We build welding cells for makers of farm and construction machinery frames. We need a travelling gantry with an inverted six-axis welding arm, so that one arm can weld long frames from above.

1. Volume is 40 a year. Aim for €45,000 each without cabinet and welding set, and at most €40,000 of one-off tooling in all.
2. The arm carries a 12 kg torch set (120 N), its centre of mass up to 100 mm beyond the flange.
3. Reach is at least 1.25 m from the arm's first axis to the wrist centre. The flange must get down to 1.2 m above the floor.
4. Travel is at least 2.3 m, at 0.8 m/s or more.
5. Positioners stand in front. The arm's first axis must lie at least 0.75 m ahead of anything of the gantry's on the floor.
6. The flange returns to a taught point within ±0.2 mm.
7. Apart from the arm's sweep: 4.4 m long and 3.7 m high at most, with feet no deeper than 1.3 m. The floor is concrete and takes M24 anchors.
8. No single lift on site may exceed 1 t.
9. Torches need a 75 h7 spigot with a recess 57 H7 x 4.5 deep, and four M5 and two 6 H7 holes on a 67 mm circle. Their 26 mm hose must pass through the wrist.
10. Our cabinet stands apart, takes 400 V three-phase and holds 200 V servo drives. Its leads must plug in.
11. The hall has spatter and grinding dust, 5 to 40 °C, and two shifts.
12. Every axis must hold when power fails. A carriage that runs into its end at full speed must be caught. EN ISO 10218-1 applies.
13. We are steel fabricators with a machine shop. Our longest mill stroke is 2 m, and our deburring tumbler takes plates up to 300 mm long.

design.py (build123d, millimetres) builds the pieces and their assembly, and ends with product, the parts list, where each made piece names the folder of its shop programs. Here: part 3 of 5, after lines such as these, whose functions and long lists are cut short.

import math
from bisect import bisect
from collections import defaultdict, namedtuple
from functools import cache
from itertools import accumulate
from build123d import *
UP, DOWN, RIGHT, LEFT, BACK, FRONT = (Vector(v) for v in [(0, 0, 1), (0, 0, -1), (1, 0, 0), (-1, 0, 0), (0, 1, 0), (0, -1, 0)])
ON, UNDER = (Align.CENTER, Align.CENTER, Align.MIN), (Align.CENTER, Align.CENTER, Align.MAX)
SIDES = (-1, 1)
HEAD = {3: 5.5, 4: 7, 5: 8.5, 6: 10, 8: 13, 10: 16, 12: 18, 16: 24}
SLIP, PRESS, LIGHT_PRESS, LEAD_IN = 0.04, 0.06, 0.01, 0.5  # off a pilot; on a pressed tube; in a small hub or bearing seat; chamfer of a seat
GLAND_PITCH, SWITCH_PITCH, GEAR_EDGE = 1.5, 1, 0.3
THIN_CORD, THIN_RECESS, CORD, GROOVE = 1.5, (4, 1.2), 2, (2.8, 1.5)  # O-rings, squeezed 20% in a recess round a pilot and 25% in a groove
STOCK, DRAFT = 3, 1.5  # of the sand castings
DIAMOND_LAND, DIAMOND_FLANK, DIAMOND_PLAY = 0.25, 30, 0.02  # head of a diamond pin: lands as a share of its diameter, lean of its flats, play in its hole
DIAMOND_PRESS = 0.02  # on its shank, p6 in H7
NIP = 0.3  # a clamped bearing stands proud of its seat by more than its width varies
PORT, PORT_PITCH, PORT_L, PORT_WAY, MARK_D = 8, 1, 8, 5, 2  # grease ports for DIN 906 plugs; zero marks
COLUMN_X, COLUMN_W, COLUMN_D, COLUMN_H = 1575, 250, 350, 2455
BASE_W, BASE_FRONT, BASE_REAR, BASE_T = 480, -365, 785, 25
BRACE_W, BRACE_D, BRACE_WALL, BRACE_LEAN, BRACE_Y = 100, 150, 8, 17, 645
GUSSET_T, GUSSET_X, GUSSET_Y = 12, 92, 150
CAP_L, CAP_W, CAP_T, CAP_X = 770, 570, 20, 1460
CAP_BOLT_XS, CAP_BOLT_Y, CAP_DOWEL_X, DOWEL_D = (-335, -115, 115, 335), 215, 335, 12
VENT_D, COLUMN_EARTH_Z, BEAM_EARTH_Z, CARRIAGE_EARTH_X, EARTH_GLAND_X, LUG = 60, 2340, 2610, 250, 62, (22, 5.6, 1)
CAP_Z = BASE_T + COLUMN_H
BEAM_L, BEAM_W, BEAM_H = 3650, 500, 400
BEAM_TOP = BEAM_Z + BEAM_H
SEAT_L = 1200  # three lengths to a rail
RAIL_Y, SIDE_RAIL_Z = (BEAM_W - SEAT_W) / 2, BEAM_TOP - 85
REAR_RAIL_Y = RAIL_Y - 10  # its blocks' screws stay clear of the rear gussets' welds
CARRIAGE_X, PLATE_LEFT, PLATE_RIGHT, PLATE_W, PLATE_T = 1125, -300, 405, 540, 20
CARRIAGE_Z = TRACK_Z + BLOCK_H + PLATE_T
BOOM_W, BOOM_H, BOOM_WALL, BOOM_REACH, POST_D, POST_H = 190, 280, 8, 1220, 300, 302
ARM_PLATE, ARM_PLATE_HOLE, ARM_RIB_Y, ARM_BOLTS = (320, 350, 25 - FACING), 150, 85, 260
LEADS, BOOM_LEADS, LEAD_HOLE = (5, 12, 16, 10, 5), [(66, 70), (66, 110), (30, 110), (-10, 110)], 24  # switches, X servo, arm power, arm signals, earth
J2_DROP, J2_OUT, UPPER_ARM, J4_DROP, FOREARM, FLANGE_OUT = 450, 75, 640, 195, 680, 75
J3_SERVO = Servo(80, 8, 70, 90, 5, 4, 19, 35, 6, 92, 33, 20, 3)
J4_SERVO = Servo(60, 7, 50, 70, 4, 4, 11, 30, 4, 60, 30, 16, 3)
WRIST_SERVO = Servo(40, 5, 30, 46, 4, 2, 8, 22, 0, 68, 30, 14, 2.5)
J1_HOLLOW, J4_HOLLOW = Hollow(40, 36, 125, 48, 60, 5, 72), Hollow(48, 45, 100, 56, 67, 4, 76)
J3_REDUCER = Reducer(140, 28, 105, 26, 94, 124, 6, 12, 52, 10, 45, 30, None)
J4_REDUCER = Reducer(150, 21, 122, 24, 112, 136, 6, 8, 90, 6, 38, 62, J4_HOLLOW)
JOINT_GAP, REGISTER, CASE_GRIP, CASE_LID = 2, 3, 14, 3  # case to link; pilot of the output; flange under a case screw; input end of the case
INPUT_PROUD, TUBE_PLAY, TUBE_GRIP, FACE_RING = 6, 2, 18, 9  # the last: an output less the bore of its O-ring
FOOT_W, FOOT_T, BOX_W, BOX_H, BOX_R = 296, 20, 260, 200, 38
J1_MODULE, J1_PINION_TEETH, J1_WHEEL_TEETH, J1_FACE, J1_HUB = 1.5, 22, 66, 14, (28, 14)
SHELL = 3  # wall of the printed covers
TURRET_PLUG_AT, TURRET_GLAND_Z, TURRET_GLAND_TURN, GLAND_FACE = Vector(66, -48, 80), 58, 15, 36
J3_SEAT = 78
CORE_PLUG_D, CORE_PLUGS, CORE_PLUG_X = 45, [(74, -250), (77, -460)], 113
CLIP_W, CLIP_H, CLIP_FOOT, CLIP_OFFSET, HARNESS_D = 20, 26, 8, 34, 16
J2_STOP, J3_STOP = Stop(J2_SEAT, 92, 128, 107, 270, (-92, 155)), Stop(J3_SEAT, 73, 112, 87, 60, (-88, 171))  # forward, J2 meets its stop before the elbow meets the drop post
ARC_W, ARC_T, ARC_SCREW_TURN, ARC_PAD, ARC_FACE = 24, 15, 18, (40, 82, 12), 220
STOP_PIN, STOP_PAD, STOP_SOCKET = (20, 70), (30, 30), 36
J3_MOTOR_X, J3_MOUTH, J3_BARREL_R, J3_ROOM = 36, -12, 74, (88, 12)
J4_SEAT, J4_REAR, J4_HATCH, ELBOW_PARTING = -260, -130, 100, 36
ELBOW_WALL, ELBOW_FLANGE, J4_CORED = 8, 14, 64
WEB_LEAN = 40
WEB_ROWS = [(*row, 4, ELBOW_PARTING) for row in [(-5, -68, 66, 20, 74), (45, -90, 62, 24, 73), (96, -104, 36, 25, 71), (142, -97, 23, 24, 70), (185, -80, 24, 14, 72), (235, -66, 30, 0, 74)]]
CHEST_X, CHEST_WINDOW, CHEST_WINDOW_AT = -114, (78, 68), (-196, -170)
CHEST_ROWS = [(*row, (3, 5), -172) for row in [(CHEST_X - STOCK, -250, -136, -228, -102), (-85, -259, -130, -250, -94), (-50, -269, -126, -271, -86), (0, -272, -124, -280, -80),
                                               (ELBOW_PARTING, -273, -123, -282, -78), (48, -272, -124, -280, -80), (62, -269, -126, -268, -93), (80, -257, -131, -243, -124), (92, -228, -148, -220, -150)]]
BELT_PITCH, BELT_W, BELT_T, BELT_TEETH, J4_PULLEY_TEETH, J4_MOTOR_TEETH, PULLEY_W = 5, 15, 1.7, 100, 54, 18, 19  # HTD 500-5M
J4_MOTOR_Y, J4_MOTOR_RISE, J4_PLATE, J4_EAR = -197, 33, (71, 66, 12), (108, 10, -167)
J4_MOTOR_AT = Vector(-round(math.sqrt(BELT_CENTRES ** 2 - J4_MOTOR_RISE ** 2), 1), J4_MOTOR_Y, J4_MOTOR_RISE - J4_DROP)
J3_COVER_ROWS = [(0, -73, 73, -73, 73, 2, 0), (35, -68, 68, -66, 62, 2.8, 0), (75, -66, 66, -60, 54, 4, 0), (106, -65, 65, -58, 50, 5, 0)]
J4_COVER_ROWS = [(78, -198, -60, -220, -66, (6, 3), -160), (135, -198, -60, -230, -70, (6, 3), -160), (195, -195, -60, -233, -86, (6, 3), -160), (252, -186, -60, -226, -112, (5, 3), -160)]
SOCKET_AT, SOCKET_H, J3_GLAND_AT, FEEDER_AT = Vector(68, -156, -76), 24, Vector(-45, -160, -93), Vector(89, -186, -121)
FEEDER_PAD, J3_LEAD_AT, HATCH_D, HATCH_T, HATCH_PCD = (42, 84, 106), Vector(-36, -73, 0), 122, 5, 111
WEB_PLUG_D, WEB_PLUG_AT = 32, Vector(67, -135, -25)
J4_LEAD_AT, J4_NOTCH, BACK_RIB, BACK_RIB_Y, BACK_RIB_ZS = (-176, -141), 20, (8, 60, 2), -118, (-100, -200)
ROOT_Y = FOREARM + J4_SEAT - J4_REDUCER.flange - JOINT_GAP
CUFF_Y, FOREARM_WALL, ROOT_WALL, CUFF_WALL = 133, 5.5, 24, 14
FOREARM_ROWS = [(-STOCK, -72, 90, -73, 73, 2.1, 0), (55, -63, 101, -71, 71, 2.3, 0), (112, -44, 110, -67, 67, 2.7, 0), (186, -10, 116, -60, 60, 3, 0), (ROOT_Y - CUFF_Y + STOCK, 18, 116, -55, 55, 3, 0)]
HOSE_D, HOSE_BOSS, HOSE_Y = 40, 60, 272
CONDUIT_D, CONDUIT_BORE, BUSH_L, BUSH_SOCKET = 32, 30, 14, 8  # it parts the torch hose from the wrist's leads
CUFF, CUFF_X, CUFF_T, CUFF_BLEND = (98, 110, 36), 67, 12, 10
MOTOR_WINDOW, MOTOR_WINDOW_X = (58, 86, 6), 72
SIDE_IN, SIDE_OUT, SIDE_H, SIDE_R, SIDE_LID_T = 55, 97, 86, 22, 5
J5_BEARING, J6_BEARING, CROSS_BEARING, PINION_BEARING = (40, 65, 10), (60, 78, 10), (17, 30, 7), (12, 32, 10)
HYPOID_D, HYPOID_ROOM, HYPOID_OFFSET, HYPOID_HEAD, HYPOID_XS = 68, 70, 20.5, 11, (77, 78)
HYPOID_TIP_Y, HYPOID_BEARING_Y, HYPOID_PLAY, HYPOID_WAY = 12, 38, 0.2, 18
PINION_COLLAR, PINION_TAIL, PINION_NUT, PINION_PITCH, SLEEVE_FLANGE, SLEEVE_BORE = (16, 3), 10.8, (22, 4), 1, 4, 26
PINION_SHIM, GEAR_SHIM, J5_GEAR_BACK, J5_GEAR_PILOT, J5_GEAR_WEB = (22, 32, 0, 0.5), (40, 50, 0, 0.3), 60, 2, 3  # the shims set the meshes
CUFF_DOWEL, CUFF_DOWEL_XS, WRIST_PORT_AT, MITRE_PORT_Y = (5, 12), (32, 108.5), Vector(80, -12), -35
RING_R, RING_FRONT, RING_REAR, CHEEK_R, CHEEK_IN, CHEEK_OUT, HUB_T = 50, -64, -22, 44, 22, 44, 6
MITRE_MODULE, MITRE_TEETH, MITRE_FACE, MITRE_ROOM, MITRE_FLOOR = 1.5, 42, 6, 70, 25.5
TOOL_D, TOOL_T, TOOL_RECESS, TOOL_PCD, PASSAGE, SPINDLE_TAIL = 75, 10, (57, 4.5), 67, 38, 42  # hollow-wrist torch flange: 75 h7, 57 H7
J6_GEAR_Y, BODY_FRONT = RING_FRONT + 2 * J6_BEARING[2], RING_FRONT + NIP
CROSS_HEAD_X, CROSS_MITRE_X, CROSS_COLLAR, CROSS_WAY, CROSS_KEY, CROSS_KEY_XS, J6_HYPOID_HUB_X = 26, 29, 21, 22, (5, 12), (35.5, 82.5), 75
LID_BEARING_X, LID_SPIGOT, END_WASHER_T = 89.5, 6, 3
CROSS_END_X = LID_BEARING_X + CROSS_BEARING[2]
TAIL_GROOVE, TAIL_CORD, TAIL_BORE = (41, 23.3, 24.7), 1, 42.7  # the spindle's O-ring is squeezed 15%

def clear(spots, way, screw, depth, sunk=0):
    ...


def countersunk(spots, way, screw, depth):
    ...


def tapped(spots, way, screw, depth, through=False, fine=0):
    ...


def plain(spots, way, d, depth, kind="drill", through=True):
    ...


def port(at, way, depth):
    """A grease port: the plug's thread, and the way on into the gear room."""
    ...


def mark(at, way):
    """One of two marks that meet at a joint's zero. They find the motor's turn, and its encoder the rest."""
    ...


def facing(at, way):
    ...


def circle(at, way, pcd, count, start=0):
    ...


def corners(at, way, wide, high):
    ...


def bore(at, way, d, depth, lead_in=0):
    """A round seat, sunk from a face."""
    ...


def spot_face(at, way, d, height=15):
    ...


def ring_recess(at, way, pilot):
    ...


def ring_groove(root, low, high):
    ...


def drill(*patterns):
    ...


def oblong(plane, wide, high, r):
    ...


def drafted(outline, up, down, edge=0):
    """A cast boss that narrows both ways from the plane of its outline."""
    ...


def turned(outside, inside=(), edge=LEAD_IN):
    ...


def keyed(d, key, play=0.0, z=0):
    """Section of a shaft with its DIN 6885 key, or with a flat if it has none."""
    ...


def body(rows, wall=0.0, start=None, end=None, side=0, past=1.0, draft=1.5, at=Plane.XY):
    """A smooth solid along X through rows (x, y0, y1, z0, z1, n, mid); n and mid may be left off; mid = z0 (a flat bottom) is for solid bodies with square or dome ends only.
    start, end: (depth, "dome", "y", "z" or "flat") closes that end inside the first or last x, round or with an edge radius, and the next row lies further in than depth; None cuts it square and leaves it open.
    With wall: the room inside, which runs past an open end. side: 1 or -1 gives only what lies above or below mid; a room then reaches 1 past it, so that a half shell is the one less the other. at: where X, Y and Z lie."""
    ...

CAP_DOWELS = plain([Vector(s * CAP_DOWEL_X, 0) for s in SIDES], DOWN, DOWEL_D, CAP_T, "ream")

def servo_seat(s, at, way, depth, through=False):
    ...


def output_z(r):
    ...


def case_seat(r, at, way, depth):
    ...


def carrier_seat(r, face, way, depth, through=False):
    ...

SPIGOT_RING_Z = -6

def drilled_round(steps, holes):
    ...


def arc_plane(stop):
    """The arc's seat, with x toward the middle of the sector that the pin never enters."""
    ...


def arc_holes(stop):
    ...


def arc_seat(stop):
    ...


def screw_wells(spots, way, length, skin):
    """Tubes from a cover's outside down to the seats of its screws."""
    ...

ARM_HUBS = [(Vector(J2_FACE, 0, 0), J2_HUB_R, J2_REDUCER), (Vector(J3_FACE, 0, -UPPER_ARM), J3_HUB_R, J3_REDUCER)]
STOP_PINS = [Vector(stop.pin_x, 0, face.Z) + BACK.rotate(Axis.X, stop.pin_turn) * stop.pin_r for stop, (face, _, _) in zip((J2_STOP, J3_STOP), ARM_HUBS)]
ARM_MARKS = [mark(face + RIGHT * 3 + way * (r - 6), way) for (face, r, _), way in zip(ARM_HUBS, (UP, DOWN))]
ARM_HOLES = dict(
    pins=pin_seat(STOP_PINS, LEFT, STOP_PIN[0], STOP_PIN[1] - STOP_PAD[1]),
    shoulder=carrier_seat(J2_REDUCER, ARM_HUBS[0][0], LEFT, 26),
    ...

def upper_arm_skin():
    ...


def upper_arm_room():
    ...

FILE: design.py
def make_upper_arm():
    with BuildPart() as arm:
        add(upper_arm_skin())
        add(upper_arm_room(), mode=Mode.SUBTRACT)
        for face, r, reducer in ARM_HUBS:
            spot_face(face, LEFT, 2 * r, 2 * STOCK)
            bore(face, LEFT, reducer.output, REGISTER, LEAD_IN)
        for y, z in CORE_PLUGS:
            spot_face((CORE_PLUG_X, y, z), LEFT, CORE_PLUG_D + 8)
            bore((CORE_PLUG_X, y, z), LEFT, CORE_PLUG_D, 14)
        for spot in STOP_PINS:
            spot_face(spot, LEFT, STOP_PAD[0] + 2)
        drill(*ARM_HOLES.values(), *ARM_MARKS)
    return arm.part


CLIP_HOLE = clear([Vector(0, 0, CLIP_H + 6)], UP, 5, CLIP_H + 6, CLIP_H + 6 - CLIP_FOOT)


def make_cable_clip():
    """A pillar with an open ring beside its head, into which the harness is pressed."""
    with BuildPart() as clip:
        Cylinder(CLIP_W / 2, CLIP_H + 6, align=ON)
        with BuildSketch(Plane.XZ):
            with Locations((CLIP_OFFSET, CLIP_H)):
                Circle(HARNESS_D / 2 + 4)
                Rectangle(CLIP_OFFSET, 10, align=(Align.MAX, Align.CENTER))
                Circle(HARNESS_D / 2 + 0.5, mode=Mode.SUBTRACT)
                Rectangle(HARNESS_D, HARNESS_D - 3, align=(Align.MIN, Align.CENTER), mode=Mode.SUBTRACT)
        extrude(amount=7, both=True)
        drill(CLIP_HOLE)
    return clip.part


def make_core_plug(d):
    with BuildPart() as plug:
        add(turned([(d + 0.2, -6, 0), (d + 6, 0, 1.5)]))
        bore((0, 0, -6), DOWN, d - 4, 6)
    return plug.part


# ---------------------------------------------------------------- elbow

ALONG_THE_WEB = Plane((0, 0, 0), FRONT.rotate(Axis.X, WEB_LEAN), RIGHT)
TO_THE_LEFT = Plane((0, 0, 0), LEFT, DOWN)
FORWARD = Plane((0, 0, 0), FRONT, UP)
J4_FRONT_AT, J4_REAR_AT = Vector(0, J4_SEAT, -J4_DROP), Vector(0, J4_REAR, -J4_DROP)
J3_COVER_SCREWS = corners((J3_MOUTH, 0, 0), LEFT, 108, 52)
J4_COVER_SCREWS = [Vector(CHEST_X, y, z) for y, z in ((-228, -121), (-160, -211), (-226, -211))]
J4_PLATE_Y = J4_MOTOR_AT.Y - J4_PLATE[2] / 2
J4_PLATE_SCREWS = [Vector(CHEST_X, J4_PLATE_Y, J4_EAR[2] + s * (J4_EAR[0] / 2 - 7)) for s in SIDES]
J3_PORT = port((J3_MOTOR_X + 9, J3_BARREL_R + 1, 0), BACK, J3_BARREL_R + 2 - J3_SERVO.pilot / 2)  # grease outlet
ELBOW_HOLES = dict(
    stop=arc_seat(J3_STOP),
    j3_case=case_seat(J3_REDUCER, (J3_SEAT, 0, 0), RIGHT, 14),
    j3_motor=servo_seat(J3_SERVO, (J3_MOTOR_X, 0, 0), LEFT, 10),
    j3_cover=tapped(J3_COVER_SCREWS, LEFT, 5, 11),
    chest=tapped(J4_COVER_SCREWS + J4_PLATE_SCREWS, LEFT, 5, 12),
    j4_case=case_seat(J4_REDUCER, J4_FRONT_AT, FRONT, 14),
    hatch=tapped(circle(J4_REAR_AT, BACK, HATCH_PCD, 4), BACK, 4, 9),
    socket=tapped([SOCKET_AT], RIGHT, 25, 12, True, GLAND_PITCH),
    gland=tapped([J3_GLAND_AT], UP, 12, 18, True, GLAND_PITCH),
    feeder=tapped([FEEDER_AT], UP, 12, 14))  # for a wire feeder's bracket


def leftward(rows):
    """Rows in the arm's own y and z, for a loft that runs along -x."""
    return [(x, y0, y1, -z1, -z0, n, -mid) for x, y0, y1, z0, z1, n, mid in rows]

@cache
def elbow_skin():
    with BuildPart() as skin:
        add(body(CHEST_ROWS, draft=0))
        split(bisect_by=facing(J4_FRONT_AT + FRONT * STOCK, BACK))
        add(body(WEB_ROWS, at=ALONG_THE_WEB))
        with BuildSketch(Plane.YZ.offset(ELBOW_PARTING), mode=Mode.PRIVATE) as j3_barrel:
            Circle(J3_BARREL_R + 1)
        add(drafted(j3_barrel.sketch, J3_SEAT + STOCK - ELBOW_PARTING, ELBOW_PARTING + STOCK - J3_MOUTH))
        pad = oblong(facing((ELBOW_PARTING + 4, FEEDER_AT.Y, FEEDER_AT.Z + STOCK - FEEDER_PAD[1] / 2), RIGHT), *FEEDER_PAD[:2], 8)
        add(drafted(pad, FEEDER_PAD[2] - ELBOW_PARTING - 4, 0, 3))
        under_the_arc = Plane(arc_plane(J3_STOP) * Pos(J3_STOP.inside + ARC_W / 3, 0, ELBOW_PARTING - J3_SEAT))
        add(drafted(oblong(under_the_arc, *ARC_PAD), J3_SEAT + STOCK - ELBOW_PARTING, 0))
    return skin.part


@cache
def elbow_room(past=12):
    with BuildPart() as room:
        add(body(CHEST_ROWS[:-1], ELBOW_WALL, past=0, draft=0))
        with Locations((CHEST_X + ELBOW_FLANGE, J4_SEAT + J4_REDUCER.depth - 1, 0)):  # the three flanges stay thick
            Box(-2 * CHEST_X, J4_REAR - J4_SEAT - ELBOW_FLANGE - J4_REDUCER.depth + 1, 2 * J4_DROP, align=(Align.MIN, Align.MIN, Align.MAX), mode=Mode.INTERSECT)
        with Locations(facing(J4_REAR_AT + BACK * past, FRONT)):
            Cylinder(J4_HATCH / 2 - STOCK, ELBOW_FLANGE + past + 1, align=ON)
            Cylinder(J4_CORED / 2, J4_REAR - J4_SEAT + 2 * past, align=ON)
        extrude(oblong(facing((CHEST_X - past, *CHEST_WINDOW_AT), RIGHT), *CHEST_WINDOW, 10), amount=past + ELBOW_FLANGE + 5)
        with Locations(J3_GLAND_AT):  # boss under the gland
            Cylinder(11, 20, mode=Mode.SUBTRACT)
        add(body([(J3_BARREL_R, *WEB_ROWS[3][1:]), *WEB_ROWS[3:]], ELBOW_WALL, (40, "dome"), at=ALONG_THE_WEB))
    return room.part


def j3_pocket():
    """The cast pocket round the J3 servo."""
    with BuildPart() as pocket:
        extrude(oblong(Plane.YZ.offset(J3_MOUTH - 2 * STOCK), J3_ROOM[0] + 3, J3_ROOM[0] + 3, J3_ROOM[1] + 1.5), amount=J3_MOTOR_X - J3_MOUTH + STOCK, taper=DRAFT)
    return pocket.part


def j3_motor_face():
    return oblong(Plane.YZ.offset(J3_MOTOR_X), J3_ROOM[0] - 4, J3_ROOM[0] - 4, J3_ROOM[1] - 1)


def make_elbow():
    with BuildPart() as elbow:
        add(elbow_skin())
        add([elbow_room(), j3_pocket()], mode=Mode.SUBTRACT)
        spot_face((J3_SEAT, 0, 0), RIGHT, ARC_FACE)
        spot_face(WEB_PLUG_AT, RIGHT, WEB_PLUG_D + 8)
        bore(WEB_PLUG_AT, RIGHT, WEB_PLUG_D, 2 * ELBOW_WALL)
        spot_face((J3_MOUTH, 0, 0), LEFT, 2 * J3_BARREL_R + 4)
        split(bisect_by=Plane.YZ.offset(CHEST_X))
        split(bisect_by=facing(J4_FRONT_AT, BACK))
        spot_face(J4_REAR_AT, BACK, HATCH_D + 2)
        spot_face(SOCKET_AT, RIGHT, GLAND_FACE)
        spot_face(J3_GLAND_AT, UP, 22)
        spot_face(FEEDER_AT, UP, GLAND_FACE - 4)
        bore((J3_SEAT, 0, 0), RIGHT, J3_REDUCER.spigot, J3_REDUCER.depth + 1, LEAD_IN)
        extrude(j3_motor_face(), amount=-2 * STOCK, mode=Mode.SUBTRACT)
        bore((J3_MOTOR_X, 0, 0), LEFT, J3_SERVO.pilot, J3_SEAT - J3_MOTOR_X)
        ring_recess((J3_MOTOR_X, 0, 0), LEFT, J3_SERVO.pilot)
        bore(J4_FRONT_AT, FRONT, J4_REDUCER.spigot, J4_REDUCER.depth, LEAD_IN)
        bore(J4_REAR_AT, BACK, J4_HATCH, 15, LEAD_IN)
        drill(*ELBOW_HOLES.values(), *J3_PORT)
    return elbow.part


J3_COVER_L, J4_COVER_L = J3_COVER_ROWS[-1][0], CHEST_X - J4_COVER_ROWS[0][1]


def j3_hood(wall, past=1.0):
    return body(leftward(J3_COVER_ROWS), wall, end=(10, "flat"), past=past, draft=0, at=TO_THE_LEFT.shift_origin((J3_MOUTH, 0, 0)))


def make_j3_cover():
    with BuildPart() as cover:
        add(j3_hood(0))
        add(j3_hood(SHELL), mode=Mode.SUBTRACT)
        screw_wells(J3_COVER_SCREWS, LEFT, J3_COVER_L, j3_hood(SHELL / 2))
        with Locations(facing(J3_LEAD_AT, BACK)):  # seat of the lead's grommet
            Cylinder(LEAD_HOLE / 2 + 4, BOOM_WALL, align=ON)
        bore(J3_LEAD_AT, FRONT, LEAD_HOLE, 2 * BOOM_WALL)
    return cover.part


def j4_hood(wall, x=CHEST_X - SHELL):
    with BuildPart() as hood:
        add(body(J4_COVER_ROWS, wall, (8, "flat"), (14, "flat"), draft=0, at=FORWARD))
        split(bisect_by=Plane.YZ.offset(x), keep=Keep.BOTTOM)
    return hood.part


def make_j4_cover():
    with BuildPart() as cover:
        add(j4_hood(0))
        add(j4_hood(SHELL, CHEST_X), mode=Mode.SUBTRACT)
        screw_wells(J4_COVER_SCREWS, LEFT, J4_COVER_L, j4_hood(SHELL / 2))
    return cover.part


def make_j4_cover_back():
    """It shuts the cover where that overhangs the elbow, and is open only against the casting."""
    with BuildPart() as back:
        add(j4_hood(0, CHEST_X))
        split(bisect_by=Plane.YZ.offset(CHEST_X - SHELL))
        with BuildSketch(Plane.YZ.offset(CHEST_X)):
            with Locations(CHEST_WINDOW_AT):
                RectangleRounded(*CHEST_WINDOW, 10)
            with Locations((J4_PLATE_Y, J4_EAR[2])):
                Rectangle(J4_PLATE[2] + 1, J4_EAR[0] + 1)
            with Locations(J4_LEAD_AT):
                Circle(J4_NOTCH / 2)
        extrude(amount=-SHELL, mode=Mode.SUBTRACT)
        with Locations(*[(CHEST_X - SHELL - BACK_RIB[0] / 2, BACK_RIB_Y, z) for z in BACK_RIB_ZS]):
            Box(*BACK_RIB)
        drill(clear(J4_COVER_SCREWS, RIGHT, 5, SHELL))
    return back.part


J4_PLATE_HOLES = [clear([spot + LEFT * J4_EAR[1] for spot in J4_PLATE_SCREWS], LEFT, 5, J4_EAR[1]), servo_seat(J4_SERVO, J4_MOTOR_AT, BACK, J4_PLATE[2], True)]


def make_j4_motor_plate():
    """It stands on its edge on the elbow; shims under the ears set the belt."""
    with BuildPart() as plate:
        with BuildSketch(Plane.XZ.offset(-J4_MOTOR_AT.Y)) as outline:
            with Locations((CHEST_X, J4_MOTOR_AT.Z)):
                Rectangle(*J4_PLATE[:2], align=(Align.MAX, Align.CENTER))
            with Locations((CHEST_X, J4_EAR[2])):
                Rectangle(J4_EAR[1], J4_EAR[0], align=(Align.MAX, Align.CENTER))
            fillet(outline.vertices().group_by(Axis.X)[1].sort_by(Axis.Y)[1:3], 3.5)
        extrude(amount=J4_PLATE[2])
        bore(J4_MOTOR_AT, BACK, J4_SERVO.pilot, J4_PLATE[2], LEAD_IN)
        drill(*J4_PLATE_HOLES)
    return plate.part


def pulley_r(teeth):
    return teeth * BELT_PITCH / (2 * math.pi) - 0.57


def toothed_rim(teeth):
    with BuildSketch() as rim:
        Circle(pulley_r(teeth))
        with PolarLocations(pulley_r(teeth) - 0.6, teeth):
            Circle(1.55, mode=Mode.SUBTRACT)
    return rim.sketch


J4_PULLEY_HOLES = clear(circle((0, 0, PULLEY_W), UP, J4_HOLLOW.pcd, 4, 45), UP, J4_HOLLOW.screw, PULLEY_W, PULLEY_W - J1_FACE)


def make_j4_pulley():
    with BuildPart() as pulley:
        extrude(toothed_rim(J4_PULLEY_TEETH), amount=PULLEY_W)
        Hole(J4_HOLLOW.nose / 2)
        drill(J4_PULLEY_HOLES)
    return pulley.part


def make_motor_pulley():
    with BuildPart() as pulley:
        extrude(toothed_rim(J4_MOTOR_TEETH), amount=PULLEY_W)
        with Locations((0, 0, 0.6), (0, 0, PULLEY_W - 0.6)):
            Cylinder(pulley_r(J4_MOTOR_TEETH) + 2.5, 1.2)
        extrude(keyed(J4_SERVO.shaft - 2 * LIGHT_PRESS, J4_SERVO.key, 0.1), amount=PULLEY_W, mode=Mode.SUBTRACT)
    return pulley.part


BELT_SPAN = Vector(J4_MOTOR_AT.X, 0, J4_MOTOR_AT.Z + J4_DROP)


def make_belt():
    span, large, small = BELT_SPAN.length, pulley_r(J4_PULLEY_TEETH), pulley_r(J4_MOTOR_TEETH)
    wrap = math.degrees(math.acos((large - small) / span))
    with BuildPart() as belt:
        with BuildSketch():
            for grow, mode in ((BELT_T, Mode.ADD), (0.02, Mode.SUBTRACT)):
                a, b = ([Vector(x, 0) + Vector(r + grow, 0).rotate(Axis.Z, s * wrap) for s in SIDES] for x, r in ((0, large), (span, small)))
                with BuildLine():
                    ThreePointArc(a[0], (-large - grow, 0), a[1])
                    Line(a[1], b[1])
                    ThreePointArc(b[1], (span + small + grow, 0), b[0])
                    Line(b[0], a[0])
                make_face(mode=mode)
        extrude(amount=BELT_W / 2, both=True)
    return belt.part


HATCH = ([(J4_HATCH - 0.2, -3, 0), (HATCH_D, 0, HATCH_T)], [(HOSE_D - 3, -3, HATCH_T)])  # the torch hose enters at its middle
HATCH_HOLES = [clear(circle((0, 0, HATCH_T), UP, HATCH_PCD, 4), UP, 4, HATCH_T)]


def make_elbow_hatch():
    return drilled_round(HATCH, HATCH_HOLES)


# ---------------------------------------------------------------- forearm

ROOT_AT, HOSE_AT = Vector(0, ROOT_Y, 0), Vector(0, HOSE_Y, 0)
CUFF_SCREWS = [Vector(x, CUFF_Y, s * z) for x, z in ((108.5, 12), (49, 48.5)) for s in SIDES]
CUFF_DOWELS = [Vector(x, CUFF_Y) for x in CUFF_DOWEL_XS]
FOREARM_HOLES = dict(
    carrier=carrier_seat(J4_REDUCER, ROOT_AT, BACK, 14),
    cuff=tapped(CUFF_SCREWS, FRONT, 5, 10),
    dowels=plain(CUFF_DOWELS, FRONT, CUFF_DOWEL[0], CUFF_DOWEL[1] / 2, "ream", False),
    mark=mark(ROOT_AT + Vector(0, -4, FOREARM_ROWS[0][4]), UP))


def hose_groove(grow=0.0, reach=HOSE_BOSS):
    """The open groove in which the torch hose runs on to the wrist."""
    with BuildPart() as groove:
        with BuildSketch(Plane.XZ.offset(-HOSE_Y + STOCK - 2 * grow)):
            with Locations((-reach / 2, 0)):
                SlotCenterToCenter(reach, HOSE_D + 2 * grow)
        extrude(amount=HOSE_Y - CUFF_Y + 30)
        with Locations(facing(HOSE_AT + FRONT * (STOCK - grow), FRONT)):
            Cone(HOSE_BOSS / 2 + 1 + grow, HOSE_D / 2 - 2 + grow, 60, align=ON)
    return groove.part


@cache
def forearm_skin():
    with BuildPart() as skin:
        add(body(FOREARM_ROWS, at=FORWARD.shift_origin(ROOT_AT)))
        with Locations(facing(HOSE_AT + FRONT * STOCK, BACK)):
            Cylinder(HOSE_BOSS / 2 + 5, 50, align=ON)
    return skin.part


@cache
def forearm_room(past=2 * STOCK):
    with BuildPart() as room:
        add(body(FOREARM_ROWS, FOREARM_WALL, at=FORWARD.shift_origin(ROOT_AT)))
        split(bisect_by=facing((0, ROOT_Y - ROOT_WALL, 0), FRONT))
        split(bisect_by=facing((0, CUFF_Y + CUFF_WALL, 0), BACK))
        add(hose_groove(FOREARM_WALL), mode=Mode.SUBTRACT)
        bore(HOSE_AT, FRONT, HOSE_BOSS + 4, 16)
        with Locations(facing(HOSE_AT + FRONT * 2 * STOCK, BACK)):
            Cylinder(HOSE_D / 2 - 2, 40, align=ON)
        with Locations(facing(ROOT_AT + BACK * past, FRONT)):
            Cylinder(J4_HOLLOW.bore / 2 - STOCK, ROOT_WALL + past + 1, align=ON)
        extrude(oblong(facing((MOTOR_WINDOW_X, CUFF_Y - past, 0), BACK), MOTOR_WINDOW[0] - 2 * STOCK, MOTOR_WINDOW[1] - 2 * STOCK, 12), amount=past + CUFF_WALL + 2)
    return room.part


def motor_window():
    return oblong(facing((MOTOR_WINDOW_X, CUFF_Y, 0), BACK), *MOTOR_WINDOW)


def make_forearm():
    with BuildPart() as arm:
        add(forearm_skin())
        add(hose_groove(), mode=Mode.SUBTRACT)
        add(forearm_room(), mode=Mode.SUBTRACT)
        split(bisect_by=facing(ROOT_AT, FRONT))
        split(bisect_by=facing((0, CUFF_Y, 0), BACK))
        bore(ROOT_AT, BACK, J4_REDUCER.output, REGISTER, LEAD_IN)
        bore(ROOT_AT + FRONT * REGISTER, BACK, J4_HOLLOW.tube, TUBE_GRIP, LEAD_IN)
        bore(ROOT_AT, BACK, J4_HOLLOW.bore, ROOT_WALL + 1)
        extrude(motor_window(), amount=CUFF_WALL + 1, mode=Mode.SUBTRACT)
        drill(*FOREARM_HOLES.values())
    return arm.part


def make_hose_bush():
    with BuildPart() as bush:
        add(turned([(HOSE_D - 2, -BUSH_L, 0), (HOSE_BOSS - 6, 0, 10)], [(CONDUIT_BORE, -BUSH_L, 10)], 1))
        bore(DOWN * BUSH_L, DOWN, CONDUIT_D + 0.2, BUSH_SOCKET, LEAD_IN)
    return bush.part


# ---------------------------------------------------------------- wrist

WRIST_MOTORS = [Vector(x, CUFF_Y, -s * HYPOID_OFFSET) for x, s in zip(HYPOID_XS, SIDES)]  # J5, J6
J5_RING_PCD, HUB_PCD, J6_RING_PCD, J5_GEAR_PCD, J6_GEAR_PCD, J6_MARK_TURN = 76, 79, 89, 31, 50, 120
SIDE_LID_SCREWS = corners((SIDE_OUT, 0, 0), RIGHT, 62, 62) + [Vector(SIDE_OUT, 105, 0)]
WRIST_PORTS = [tapped([WRIST_PORT_AT + way * SIDE_H / 2], way, PORT, 12, True, PORT_PITCH) for way in (UP, DOWN)]
MITRE_PORTS = [tapped([Vector(0, MITRE_PORT_Y) + way * RING_R], way, PORT, 15, True, PORT_PITCH) for way in (UP, DOWN)]
SIDE_ARM_HOLES = dict(
    dowels=plain(CUFF_DOWELS, BACK, CUFF_DOWEL[0], CUFF_DOWEL[1] / 2 + 1, "ream", False),
    mark=mark((SIDE_IN + 3, 0, SIDE_H / 2), UP),
    cuff=clear(CUFF_SCREWS, BACK, 5, CUFF_T),
    motors=tapped([spot for at in WRIST_MOTORS for spot in servo_seat(WRIST_SERVO, at, BACK, 0).spots], BACK, 4, 8.5),
    ring=tapped(circle((SIDE_IN, 0, 0), LEFT, J5_RING_PCD, 6), LEFT, 3, 8),
    lid=tapped(SIDE_LID_SCREWS, RIGHT, 3, 8))
J5_BEARING_X = SIDE_IN - NIP
J5_SHOULDER_X = J5_BEARING_X + J5_BEARING[2]
PINION_FLOOR_Y = HYPOID_BEARING_Y - PINION_SHIM[3]


def side_outline(x, rear):
    with BuildSketch(Plane.YZ.offset(x)) as outline:
        with Locations((-SIDE_H / 2, 0)):
            Rectangle(rear + SIDE_H / 2, SIDE_H, align=(Align.MIN, Align.CENTER))
        fillet(outline.vertices().group_by(Axis.X)[0], SIDE_R)
    return outline.sketch


def make_wrist_arm():
    with BuildPart() as arm:
        with BuildSketch(Plane.YZ.offset(SIDE_IN)):  # blends into the cuff
            with Locations((CUFF_Y - CUFF_T, 0)):
                Rectangle(2 * CUFF_BLEND, SIDE_H + 2 * CUFF_BLEND)
            with Locations(*[(CUFF_Y - CUFF_T - CUFF_BLEND, s * (SIDE_H / 2 + CUFF_BLEND)) for s in SIDES]):
                Circle(CUFF_BLEND, mode=Mode.SUBTRACT)
        extrude(amount=SIDE_OUT - SIDE_IN)
        cuff = oblong(facing((CUFF_X, CUFF_Y, 0), FRONT), *CUFF)
        extrude(cuff, amount=CUFF_Y, mode=Mode.INTERSECT)
        extrude(cuff, amount=CUFF_T)
        extrude(side_outline(SIDE_IN, CUFF_Y - CUFF_T), amount=SIDE_OUT - SIDE_IN)
        bore((SIDE_IN, 0, 0), LEFT, J5_BEARING[1], J5_SHOULDER_X - SIDE_IN, LEAD_IN)
        bore((SIDE_IN, 0, 0), LEFT, J5_GEAR_BACK + 1, SIDE_OUT - SIDE_IN)
        bore((SIDE_OUT, 0, 0), RIGHT, HYPOID_ROOM, SIDE_OUT - J5_SHOULDER_X - 3)
        ring_recess((SIDE_OUT, 0, 0), RIGHT, HYPOID_ROOM)
        for at in WRIST_MOTORS:
            bore(at, BACK, PINION_BEARING[1], CUFF_Y - PINION_FLOOR_Y, LEAD_IN)
            bore(at, BACK, HYPOID_WAY, CUFF_Y - HYPOID_TIP_Y - 4)
        drill(*SIDE_ARM_HOLES.values(), *WRIST_PORTS)
    return arm.part


SIDE_LID_HOLES = [countersunk([spot + RIGHT * SIDE_LID_T for spot in SIDE_LID_SCREWS], RIGHT, 3, SIDE_LID_T)]
SIDE_LID_BEVEL = 3


LID_MOUTH = Vector(SIDE_OUT - LID_SPIGOT, 0, 0)
LID_POCKETS = [(CROSS_BEARING[1], CROSS_END_X + 0.3 - LID_MOUTH.X), (CROSS_COLLAR + 3, CROSS_END_X + END_WASHER_T + 0.7 - LID_MOUTH.X)]


def make_wrist_lid():
    """It carries the cross shaft's outer bearing, which floats in it."""
    with BuildPart() as lid:
        extrude(side_outline(SIDE_OUT, CUFF_Y - CUFF_T - 1), amount=SIDE_LID_T)
        chamfer(lid.faces().sort_by(Axis.X)[-1].edges(), SIDE_LID_BEVEL)
        add(facing(LID_MOUTH, RIGHT) * turned([(HYPOID_ROOM - SLIP, 0, LID_SPIGOT + 1)]))
        bore(LID_MOUTH, LEFT, *LID_POCKETS[0], LEAD_IN)
        bore(LID_MOUTH, LEFT, *LID_POCKETS[1])
        drill(*SIDE_LID_HOLES)
    return lid.part


WRIST_BODY_HOLES = dict(
    hub=tapped(circle((CHEEK_OUT, 0, 0), RIGHT, HUB_PCD, 6, 30), RIGHT, 3, 9),
    ring=tapped(circle((0, BODY_FRONT, 0), FRONT, J6_RING_PCD, 6, 30), FRONT, 3, 9),
    mark=mark((CHEEK_OUT - 14, 0, CHEEK_R), UP))
J6_ROOM = J6_BEARING[1] - 6


def cheek_outline(x):
    with BuildSketch(Plane.YZ.offset(x)) as outline:
        Circle(CHEEK_R)
        Rectangle(CHEEK_R, 2 * CHEEK_R, align=(Align.MAX, Align.CENTER))
    return outline.sketch


def ring_outline(y):
    """The J6 barrel where it runs into the cheek."""
    with BuildSketch(Plane.XZ.offset(-y)) as outline:
        Circle(RING_R)
        with Locations((CHEEK_IN, 0)):
            Rectangle(CHEEK_OUT - CHEEK_IN, 2 * CHEEK_R, align=(Align.MIN, Align.CENTER))
        fillet([v for v in outline.vertices() if abs(math.hypot(v.X, v.Y) - RING_R) < 0.01 and abs(v.Y) > 1], 11)
    return outline.sketch


def make_wrist_body():
    with BuildPart() as wrist:
        with Locations(facing((0, RING_REAR, 0), FRONT)):
            Cylinder(RING_R, RING_REAR - BODY_FRONT, align=ON)
        extrude(ring_outline(RING_REAR), amount=CHEEK_R + RING_REAR)
        extrude(cheek_outline(CHEEK_IN), amount=CHEEK_OUT - CHEEK_IN)
        spot_face((CHEEK_OUT, 0, 0), RIGHT, 2 * CHEEK_R + 1)
        bore((CHEEK_OUT, 0, 0), RIGHT, MITRE_ROOM, CHEEK_OUT - MITRE_FLOOR, LEAD_IN)
        bore((0, BODY_FRONT, 0), FRONT, J6_BEARING[1], J6_GEAR_Y - BODY_FRONT, LEAD_IN)
        bore((0, RING_FRONT, 0), FRONT, J6_ROOM, -RING_FRONT - MITRE_FLOOR)
        bore((0, -MITRE_FLOOR, 0), FRONT, TAIL_BORE, RING_REAR + MITRE_FLOOR, LEAD_IN)
        drill(*WRIST_BODY_HOLES.values(), *MITRE_PORTS)
    return wrist.part


J5_GEAR_X = J5_SHOULDER_X + GEAR_SHIM[3]
HUB_IN, HUB_OUT = CHEEK_OUT - 2, J5_GEAR_X + J5_GEAR_PILOT
HUB_SHOULDER = HUB_IN + CROSS_BEARING[2]
J5_HUB = ([(MITRE_ROOM - SLIP, HUB_IN, CHEEK_OUT), (2 * CHEEK_R, CHEEK_OUT, CHEEK_OUT + HUB_T), (47, CHEEK_OUT + HUB_T, J5_BEARING_X), (J5_BEARING[0] + LIGHT_PRESS, J5_BEARING_X, HUB_OUT)],
          [(CROSS_BEARING[1] - LIGHT_PRESS, HUB_IN, HUB_SHOULDER), (CROSS_WAY, HUB_SHOULDER, HUB_OUT)])
J5_HUB_HOLES = [clear(circle((0, 0, CHEEK_OUT + HUB_T), UP, HUB_PCD, 6, 30), UP, 3, HUB_T, 3), tapped(circle((0, 0, HUB_OUT), UP, J5_GEAR_PCD, 8), UP, 4, 10)]
J5_RING = ([(SIDE_H, 0, 4)], [(58, 0, 4)])
J5_RING_HOLES = [countersunk(circle((0, 0, 4), UP, J5_RING_PCD, 6), UP, 3, 4)]
J6_RING = ([(2 * RING_R, 0, 5)], [(TOOL_D + 0.4, 0, 5)], 0.2)
J6_RING_HOLES = [countersunk(circle((0, 0, 5), UP, J6_RING_PCD, 6, 30), UP, 3, 5), mark(Vector(TOOL_D / 2 + 3, 0, 5).rotate(Axis.Z, J6_MARK_TURN), UP)]
SPINDLE = ([(SPINDLE_TAIL - SLIP, -RING_REAR, NIP - J6_GEAR_Y), (J6_BEARING[0] + LIGHT_PRESS, NIP - J6_GEAR_Y, -RING_FRONT), (64, -RING_FRONT, FLANGE_OUT - TOOL_T), (TOOL_D, FLANGE_OUT - TOOL_T, FLANGE_OUT)],
           [(PASSAGE, -RING_REAR, FLANGE_OUT - TOOL_RECESS[1]), (TOOL_RECESS[0], FLANGE_OUT - TOOL_RECESS[1], FLANGE_OUT)])
SPINDLE_HOLES = [clear(circle((0, 0, FLANGE_OUT - TOOL_RECESS[1]), UP, J6_GEAR_PCD, 6), UP, 3, FLANGE_OUT - TOOL_RECESS[1] + J6_GEAR_Y, 3),
                 tapped(circle((0, 0, FLANGE_OUT), UP, TOOL_PCD, 4), UP, 5, TOOL_T, True), plain(circle((0, 0, FLANGE_OUT), UP, TOOL_PCD, 2, 45), UP, 6, 6, "ream", False),
                 mark(Vector(TOOL_PCD / 2, 0, FLANGE_OUT).rotate(Axis.Z, J6_MARK_TURN), UP)]
CROSS_SHAFT = ([(CROSS_COLLAR, CROSS_HEAD_X, CROSS_MITRE_X), (CROSS_BEARING[0], CROSS_MITRE_X, CROSS_END_X - 0.5)], ())
CROSS_SHAFT_HOLES = [tapped([Vector(0, 0, CROSS_END_X - 0.5)], UP, 4, 13)]
CROSS_SPACER = ([(CROSS_COLLAR, HUB_SHOULDER, J6_HYPOID_HUB_X)], [(CROSS_BEARING[0] + 0.1, HUB_SHOULDER, J6_HYPOID_HUB_X)])  # faced to set the J6 mesh
END_WASHER_HOLE = countersunk([Vector(0, 0, END_WASHER_T)], UP, 4, END_WASHER_T)


def make_j5_hub():
    return drilled_round(J5_HUB, J5_HUB_HOLES)


def make_j5_ring():
    return drilled_round(J5_RING, J5_RING_HOLES)


def make_j6_ring():
    return drilled_round(J6_RING, J6_RING_HOLES)


def make_tool_flange():
    with BuildPart() as spindle:
        add(turned(*SPINDLE))
        ring_groove(*TAIL_GROOVE)
        drill(*SPINDLE_HOLES)
    return spindle.part


def make_end_washer():
    return drilled_round(([(CROSS_COLLAR, 0, END_WASHER_T)], ()), [END_WASHER_HOLE])


KEY_FLOOR = CROSS_BEARING[0] / 2 - 3


def make_key():
    """Two to a gear: 40 MPa on their flanks at the rated torque of J6, 110 at its peak."""
    wide, long = CROSS_KEY
    with BuildPart() as key:
        with BuildSketch(Plane.YZ.offset(KEY_FLOOR)):
            Rectangle(wide, long)
        extrude(amount=wide)
    return key.part


def keyseat(x, way):
    with BuildSketch(facing(way * KEY_FLOOR + UP * x, way)) as floor:
        SlotCenterToCenter(CROSS_KEY[1], CROSS_KEY[0], rotation=90)
    return floor.sketch


def cross_bore():
    with BuildSketch() as section:
        with PolarLocations(0, 2):
            add(keyed(CROSS_BEARING[0], CROSS_KEY[0], 0.1))
    return section.sketch


def make_cross_shaft():
    with BuildPart() as shaft:
        add(turned(*CROSS_SHAFT))
        for x in CROSS_KEY_XS:
            for way in (RIGHT, LEFT):
                extrude(keyseat(x, way), amount=CROSS_COLLAR, mode=Mode.SUBTRACT)
        drill(*CROSS_SHAFT_HOLES)
    return shaft.part


def make_cross_spacer():
    return turned(*CROSS_SPACER, 0.2)


def mitre_gear(hub):
    """Straight bevel teeth about the apex at the origin, on a hub of steps behind them."""
    heel = MITRE_MODULE * MITRE_TEETH / 2
    toe, slant = 1 - MITRE_FACE / (heel * math.sqrt(2)), MITRE_MODULE / math.sqrt(2)
    flank = [(-1.6, 1.02), (-0.5, 0.89), (0, 0.74), (0.5, 0.56), (1, 0.33)]  # height and half width, in modules
    points = [Vector(heel + h * slant, s * w * MITRE_MODULE, heel - h * slant) for s in SIDES for h, w in flank[::s]]
    tooth = Solid.make_loft([Wire.make_polygon([p * f for p in points]) for f in (toe + 0.002, 0.998)], True)
    root = Vector(heel - 1.25 * slant, heel + 1.25 * slant)
    back, front = root + Vector(-1, 1), root * toe + Vector(-1, 1)
    with BuildPart() as gear:
        with BuildSketch(Plane.XZ):
            Polygon((0, front.Y), front, root * toe, root, back, (back.X, hub[0][1]), (0, hub[0][1]), align=None)
        revolve(axis=Axis.Z)
        add(turned(hub))
    return gear.part, [tooth.rotate(Axis.Z, 360 * k / MITRE_TEETH) for k in range(MITRE_TEETH)]


SPINDLE_GEAR_HOLES = tapped(circle((0, 0, -J6_GEAR_Y), UP, J6_GEAR_PCD, 6), UP, 3, 9)


def make_spindle_mitre():
    blank, teeth = mitre_gear([(64, 36, -J6_GEAR_Y)])
    with BuildPart() as gear:
        add(blank)
        bore((0, 0, 0), DOWN, SPINDLE_TAIL, -J6_GEAR_Y)
        drill(SPINDLE_GEAR_HOLES)
        add(teeth)
    return gear.part


def make_cross_mitre():
    blank, teeth = mitre_gear([(34, 37, HUB_IN - 1), (CROSS_COLLAR + 3, HUB_IN - 1, HUB_IN)])
    with BuildPart() as gear:
        add(blank)
        with Locations((0, 0, CROSS_MITRE_X)):
            Cylinder(14, 2, align=ON)
        extrude(cross_bore(), amount=HUB_IN, mode=Mode.SUBTRACT)
        add(teeth)
    return gear.part


J5_GEAR_FACE, J6_GEAR_FACE = (x + s * (HYPOID_HEAD / 2 + HYPOID_PLAY) for x, s in zip(HYPOID_XS, SIDES))
J5_WEB_IN, J5_WEB_OUT = HUB_OUT + NIP, HUB_OUT + NIP + J5_GEAR_WEB
J5_GEAR_HOLES = clear(circle((0, 0, J5_WEB_OUT), UP, J5_GEAR_PCD, 8), UP, 4, J5_GEAR_WEB)


def make_j5_hypoid_gear():
    """Its recess centres it on the hub's journal; its back clamps the bearing through a shim."""
    rim = J5_SHOULDER_X + 3.5
    outside = [(47, J5_GEAR_X, J5_GEAR_X + 1), (J5_GEAR_BACK, J5_GEAR_X + 1, rim), (HYPOID_D, rim, J5_GEAR_FACE)]
    inside = [(J5_BEARING[0] + 2 * LIGHT_PRESS, J5_GEAR_X, J5_WEB_IN), (CROSS_WAY, J5_WEB_IN, J5_WEB_OUT), (44, J5_WEB_OUT, J5_GEAR_FACE)]
    return drilled_round((outside, inside, GEAR_EDGE), [J5_GEAR_HOLES])


def make_j6_hypoid_gear():
    with BuildPart() as gear:
        add(turned([(30, J6_HYPOID_HUB_X, J6_GEAR_FACE), (HYPOID_D, J6_GEAR_FACE, LID_BEARING_X - 0.6), (CROSS_COLLAR + 3, LID_BEARING_X - 0.6, LID_BEARING_X)], edge=GEAR_EDGE))
        extrude(cross_bore(), amount=CROSS_END_X, mode=Mode.SUBTRACT)
    return gear.part


# A pinion runs in a matched back-to-back pair right behind its head; from its servo's flange:
PAIR_END = CUFF_Y + SLEEVE_FLANGE - HYPOID_BEARING_Y
PAIR_START = PAIR_END - 2 * PINION_BEARING[2]
PINION_THREAD = (PINION_BEARING[0], PAIR_START - 2 * PINION_NUT[1], PAIR_START + 1)
PINION_SLEEVE = ([(WRIST_SERVO.frame, 0, SLEEVE_FLANGE - NIP), (PINION_BEARING[1] - SLIP, SLEEVE_FLANGE - NIP, PAIR_START)],
                 [(WRIST_SERVO.pilot, 0, REGISTER), (SLEEVE_BORE, REGISTER, PAIR_START)])


def make_pinion_sleeve():
    """It centres the servo, whose screws press it on the pair's outer rings; its flange stays off the cuff."""
    return turned(*PINION_SLEEVE)


def make_pinion_nut():
    outside, wide = PINION_NUT
    with BuildPart() as nut:
        add(turned([(outside, -wide, -1), (PINION_COLLAR[0] + 1, -1, 0)], [(PINION_BEARING[0], -wide, 0)], GEAR_EDGE))
        with PolarLocations(outside / 2, 4):
            Box(4, 3, wide, align=UNDER, mode=Mode.SUBTRACT)
    return nut.part


def make_hypoid_pinion():
    """A socket that slides on the servo shaft's flat, the nut's thread, the journal, a collar and the toothed head."""
    (d, start, end), collar, tip = PINION_THREAD, PAIR_END + PINION_COLLAR[1], CUFF_Y + SLEEVE_FLANGE - HYPOID_TIP_Y
    with BuildPart() as shaft:
        add(turned([(PINION_TAIL, REGISTER, start), PINION_THREAD, (d + LIGHT_PRESS, end, PAIR_END), (PINION_COLLAR[0], PAIR_END, collar), (HYPOID_HEAD, collar, tip)], edge=GEAR_EDGE))
        extrude(keyed(WRIST_SERVO.shaft + SLIP, 0), amount=WRIST_SERVO.shaft_l + 1, mode=Mode.SUBTRACT)
    return shaft.part

# ---------------------------------------------------------------- standard parts

def make_inner_ring(d, outside, wide):
    land, a, b = d + (outside - d) / 3, 0.35 * wide, 0.65 * wide
    return turned([(land, 0, a), (land - 1.6, a, b), (land, b, wide)], [(d, 0, wide)], 0.1)


def make_outer_ring(d, outside, wide):
    """With its seals, and the rolling elements that run in the inner ring's raceway."""
    race, seal, a, b = outside - (outside - d) / 3, d + (outside - d) / 3 + 0.1, 0.35 * wide + 0.03, 0.65 * wide - 0.03
    return turned([(outside, 0, wide)], [(race, 0, 0.5), (seal, 0.5, a), (seal - 1.6, a, b), (seal, b, wide - 0.5), (race, wide - 0.5, wide)], 0.1)


def hexagon(across, z):
    with BuildSketch(Plane.XY.offset(z)) as outline:
        RegularPolygon(across / 2, 6, major_radius=False)
    return outline.sketch


def make_cap_screw(d, length):
    with BuildPart() as screw:
        add(turned([(d, -length, 0), (HEAD[d], 0, d)], edge=d / 20))
        extrude(hexagon(0.8 * d, d), amount=-0.55 * d, mode=Mode.SUBTRACT)
    return screw.part


def make_countersunk_screw(d, length):
    with BuildPart() as screw:
        Cylinder(d / 2, length, align=UNDER)
        Cone(d / 2, 1.12 * d, 0.62 * d, align=UNDER)
        extrude(hexagon(0.62 * d, 0), amount=-0.45 * d, mode=Mode.SUBTRACT)
    return screw.part


def make_hex_bolt(d, length):
    with BuildPart() as bolt:
        Cylinder(d / 2, length, align=UNDER)
        extrude(hexagon(1.5 * d, 0), amount=0.625 * d)
    return bolt.part


def make_set_screw(d, length):
    with BuildPart() as screw:
        add(turned([(d, -length, 0)]))
        extrude(hexagon(d / 2, 0), amount=-d / 2, mode=Mode.SUBTRACT)
    return screw.part


def make_dowel(d, length):
    return turned([(d, 0, length)], edge=d / 10)


def make_diamond_pin(d, length):
    """A round shank under a head that bears on two lands only. It clocks the joint, and has room along x, where the round dowel lies."""
    tip = d / 2 * (math.sqrt(1 - DIAMOND_LAND ** 2) + DIAMOND_LAND / math.tan(math.radians(DIAMOND_FLANK)))
    waist = tip * math.tan(math.radians(DIAMOND_FLANK))
    with BuildPart() as pin:
        add(turned([(d + DIAMOND_PRESS, 0, length / 2), (d - DIAMOND_PLAY, length / 2, length)], edge=d / 10))
        with BuildSketch(Plane.XY.offset(length / 2)):
            Circle(d)
            Polygon((waist, 0), (0, tip), (-waist, 0), (0, -tip), align=None, mode=Mode.SUBTRACT)
        extrude(amount=length / 2, mode=Mode.SUBTRACT)
    return pin.part


def make_ring(d, outside, low, high):
    return turned([(outside, low, high)], [(d, low, high)], 0.1)


def make_o_ring(d, cord):
    with BuildPart() as ring:
        Torus((d + cord) / 2, cord / 2)
    return ring.part


def make_lock_nut():
    with BuildPart() as nut:
        extrude(hexagon(10, 0), amount=5.2)
        Cylinder(4.7, 7, align=ON)
        Hole(3)
    return nut.part


def make_earth_lug():
    long, barrel, thick = LUG
    with BuildPart() as lug:
        with BuildSketch():
            Circle(6)
            Rectangle(long / 2 + 2, barrel - 1, align=(Align.MIN, Align.CENTER))
            Circle(3.2, mode=Mode.SUBTRACT)
        extrude(amount=thick)
        with Locations(facing((long / 2, 0, barrel / 2 + 0.2), RIGHT)):
            Cylinder(barrel / 2, long / 2, align=ON)
    return lug.part


def make_screw_plug(head, high):
    with BuildPart() as plug:
        add(turned([(12, -8, 0), (head, 0, high)], edge=1))
        extrude(hexagon(8, high), amount=-high, mode=Mode.SUBTRACT)
    return plug.part


def make_gland(thread, across, high, cable):
    with BuildPart() as gland:
        add(turned([(thread, -7, 0), (across - 2, 0, high)], edge=1))
        extrude(hexagon(across, 0), amount=high / 4)
        if cable:
            Hole(cable / 2 + 0.25, high)
    return gland.part


def make_elbow_socket():
    with BuildPart() as socket:
        add(make_gland(25, 28, SOCKET_H, 0))
        with Locations(facing((0, 0, SOCKET_H / 2 + 1), RIGHT)):  # the angled plug
            Cylinder(HARNESS_D / 2 + 2, 2 * SOCKET_H, align=ON)
    return socket.part


def make_grommet(cable):
    return turned([(LEAD_HOLE + 6, -2, 0), (LEAD_HOLE, 0, BOOM_WALL), (LEAD_HOLE + 2, BOOM_WALL, BOOM_WALL + 2)], [(cable + 1, -2, BOOM_WALL + 2)])


# ---------------------------------------------------------------- where the copies stand, in the order of assembly

PLACES, BODIES, JOINS = defaultdict(list), defaultdict(list), []
CARRIAGE = Pos(CARRIAGE_X, 0, CARRIAGE_Z)
POST_FOOT = Vector(0, -BOOM_REACH, BOOM_H - POST_H)
MOUNT = CARRIAGE * Pos(POST_FOOT + DOWN * ARM_PLATE[2])
DECK = MOUNT * Pos(0, 0, -BOX_H)
SHOULDER = MOUNT * Pos(0, -J2_OUT, -J2_DROP)
ELBOW = SHOULDER * Pos(0, 0, -UPPER_ARM)
WRIST = ELBOW * Pos(0, -FOREARM, -J4_DROP)


def on(at, way, turn=0):
    return Location(facing(at, way)) * Rot(0, 0, turn)


def standing(at, out, along):
    return Location(Plane(at, out, out.cross(along)))


def point(frame, at):
    return Plane(frame).from_local_coords(Vector(at))


def heading(frame, way):
    return (point(frame, way) - point(frame, (0, 0, 0))).normalized()


def listed(vector):
    return [round(v, 4) + 0.0 for v in Vector(vector)]


def place(piece, on_body, *places):
    names = [f"{piece}-{len(PLACES[piece]) + k + 1}" for k in range(len(places))]
    PLACES[piece] += places
    BODIES[on_body] += names
    return names


def put(names, way=UP, travel=60, **joined):
    JOINS.extend([name, other, kind] for kind, others in joined.items() for name in names for other in others)
    return {"put": names, "from": listed(way), "travel": travel}


def led(step, *path):
    return {"put": step["put"], "path": [listed(move) for move in path]}


def half(holes, side):
    return holes._replace(spots=[spot for spot in holes.spots if spot.Y * side > 0])


def group(name, steps, way, travel):
    return [{"group": name, "steps": steps}, put(["@" + name], way, travel)]


def screws(size, on_body, holes, *frames, kind="Screw"):
    sunk = holes.sink[1] if holes.sink else 0
    names = place(f"{kind} {size}", on_body, *[frame * on(spot - holes.way * sunk, holes.way) for frame in frames for spot in holes.spots])
    return put(names, heading(frames[0], holes.way), round(float(size.split("x")[1]) + sunk + 3))


def locating_pins(name, on_body, frame, holes, pressed_in, travel=60):
    """A round dowel, and a diamond pin with its lands square to the line between the two."""
    first, second = (frame * Location(Plane(spot - holes.way * holes.depth, holes.spots[0] - holes.spots[1], holes.way)) for spot in holes.spots)
    return put(place(f"{name} dowel", on_body, first) + place(f"{name} diamond pin", on_body, second), heading(frame, holes.way), travel, press=pressed_in)


def bearing(name, inner_body, outer_body, at, shaft=None, housing=None):
    """One ring may be pressed on a shaft or into a housing; the other slips, and is clamped or floats."""
    rings = place(f"{name} inner ring", inner_body, at) + place(f"{name} outer ring", outer_body, at)
    JOINS.extend([ring, seat, "press"] for ring, seat in zip(rings, (shaft, housing)) if seat)
    return rings


def o_ring(d, cord, on_body, at, z, way, travel=10):
    return put(place(f"O-ring {d:g}x{cord:g}", on_body, at * Pos(0, 0, z)), heading(at, way), travel)


def spigot_ring(r, on_body, at):
    return o_ring(r.spigot - 2 * GROOVE[1], CORD, on_body, at, SPIGOT_RING_Z, DOWN, r.depth + 10)


def face_ring(r, on_body, at):
    return o_ring(r.output - FACE_RING, CORD, on_body, at, output_z(r) - GROOVE[1] / 2, UP)


def plugs(on_body, frame, *threads):
    return [put(place("Grease plug", on_body, frame * on(h.spots[0] - h.way * 0.5, h.way)), heading(frame, h.way), 15) for h in threads]


def hard_stop(axis, on_body, frame, stop):
    at = frame * Location(arc_plane(stop))
    return [put(place(f"{axis} stop", on_body, at), RIGHT), screws("M10x30", on_body, arc_holes(stop), at)]


def servo(name, on_body, rotor_body, at, turn=0):
    fixed = [place(f"{name} {part}", on_body, at)[0] for part in ("stator", "brake", "encoder")]
    return fixed + place(f"{name} rotor", rotor_body, at * Rot(0, 0, turn))


def reducer(name, on_body, moves, at):
    return place(f"{name} reducer case", on_body, at) + place(f"{name} reducer carrier", moves, at)


def build_column(side):
    """MAG fillet welds throughout."""
    at, half_w, half_d = Pos(side * COLUMN_X, 0, 0), COLUMN_W / 2, COLUMN_D / 2
    base, column = place("Base plate", "frame", at), place("Column", "frame", at * Pos(0, 0, BASE_T))
    brace = place("Brace", "frame", at * Location(Plane((0, BRACE_Y, BASE_T), UP.rotate(Axis.X, BRACE_LEAN), LEFT)))
    cap = place("Cap plate", "frame", Pos(side * CAP_X, 0, CAP_Z))
    flank = lambda s, z, along: [at * standing((s * half_w, t * GUSSET_Y, z), RIGHT * s, along) for t in SIDES]
    face = lambda s, z, along: [at * standing((t * GUSSET_X, s * half_d, z), BACK * s, along) for t in SIDES]
    return [put(base), put(column, weld=base), put(brace, BACK + UP, weld=base + column), put(cap, weld=column),
            put(place("Foot gusset", "frame", *face(-1, BASE_T, UP)), FRONT + UP, weld=base + column),
            *[put(place("Foot gusset", "frame", *flank(s, BASE_T, UP)), RIGHT * s + UP, weld=base + column) for s in SIDES],
            *[put(place("Toe gusset", "frame", at * standing((s * BRACE_W / 2, BRACE_Y - GUSSET_T, BASE_T), RIGHT * s, UP)), RIGHT * s + UP, weld=base + brace) for s in SIDES],
            *[put(place("Head gusset", "frame", *face(s, CAP_Z, DOWN)), BACK * s + DOWN, weld=cap + column) for s in SIDES],
            put(place("Outer gusset", "frame", *flank(side, CAP_Z, DOWN)), RIGHT * side + DOWN, weld=cap + column),
            put(place("Inner gusset", "frame", *flank(-side, CAP_Z, DOWN)), LEFT * side + DOWN, weld=cap + column),
            put(place("Dowel", "frame", *[Pos(spot + Vector(side * CAP_X, 0, CAP_Z + CAP_T - DOWEL_D)) for spot in CAP_DOWELS.spots]), press=cap)]


TRACKS = [Pos(0, -RAIL_Y, BEAM_TOP), on((0, REAR_RAIL_Y, BEAM_TOP), UP, 180), on((0, -BEAM_W / 2, SIDE_RAIL_Z), FRONT, 180)]
SEAT_XS = (-SEAT_L, 0, SEAT_L)
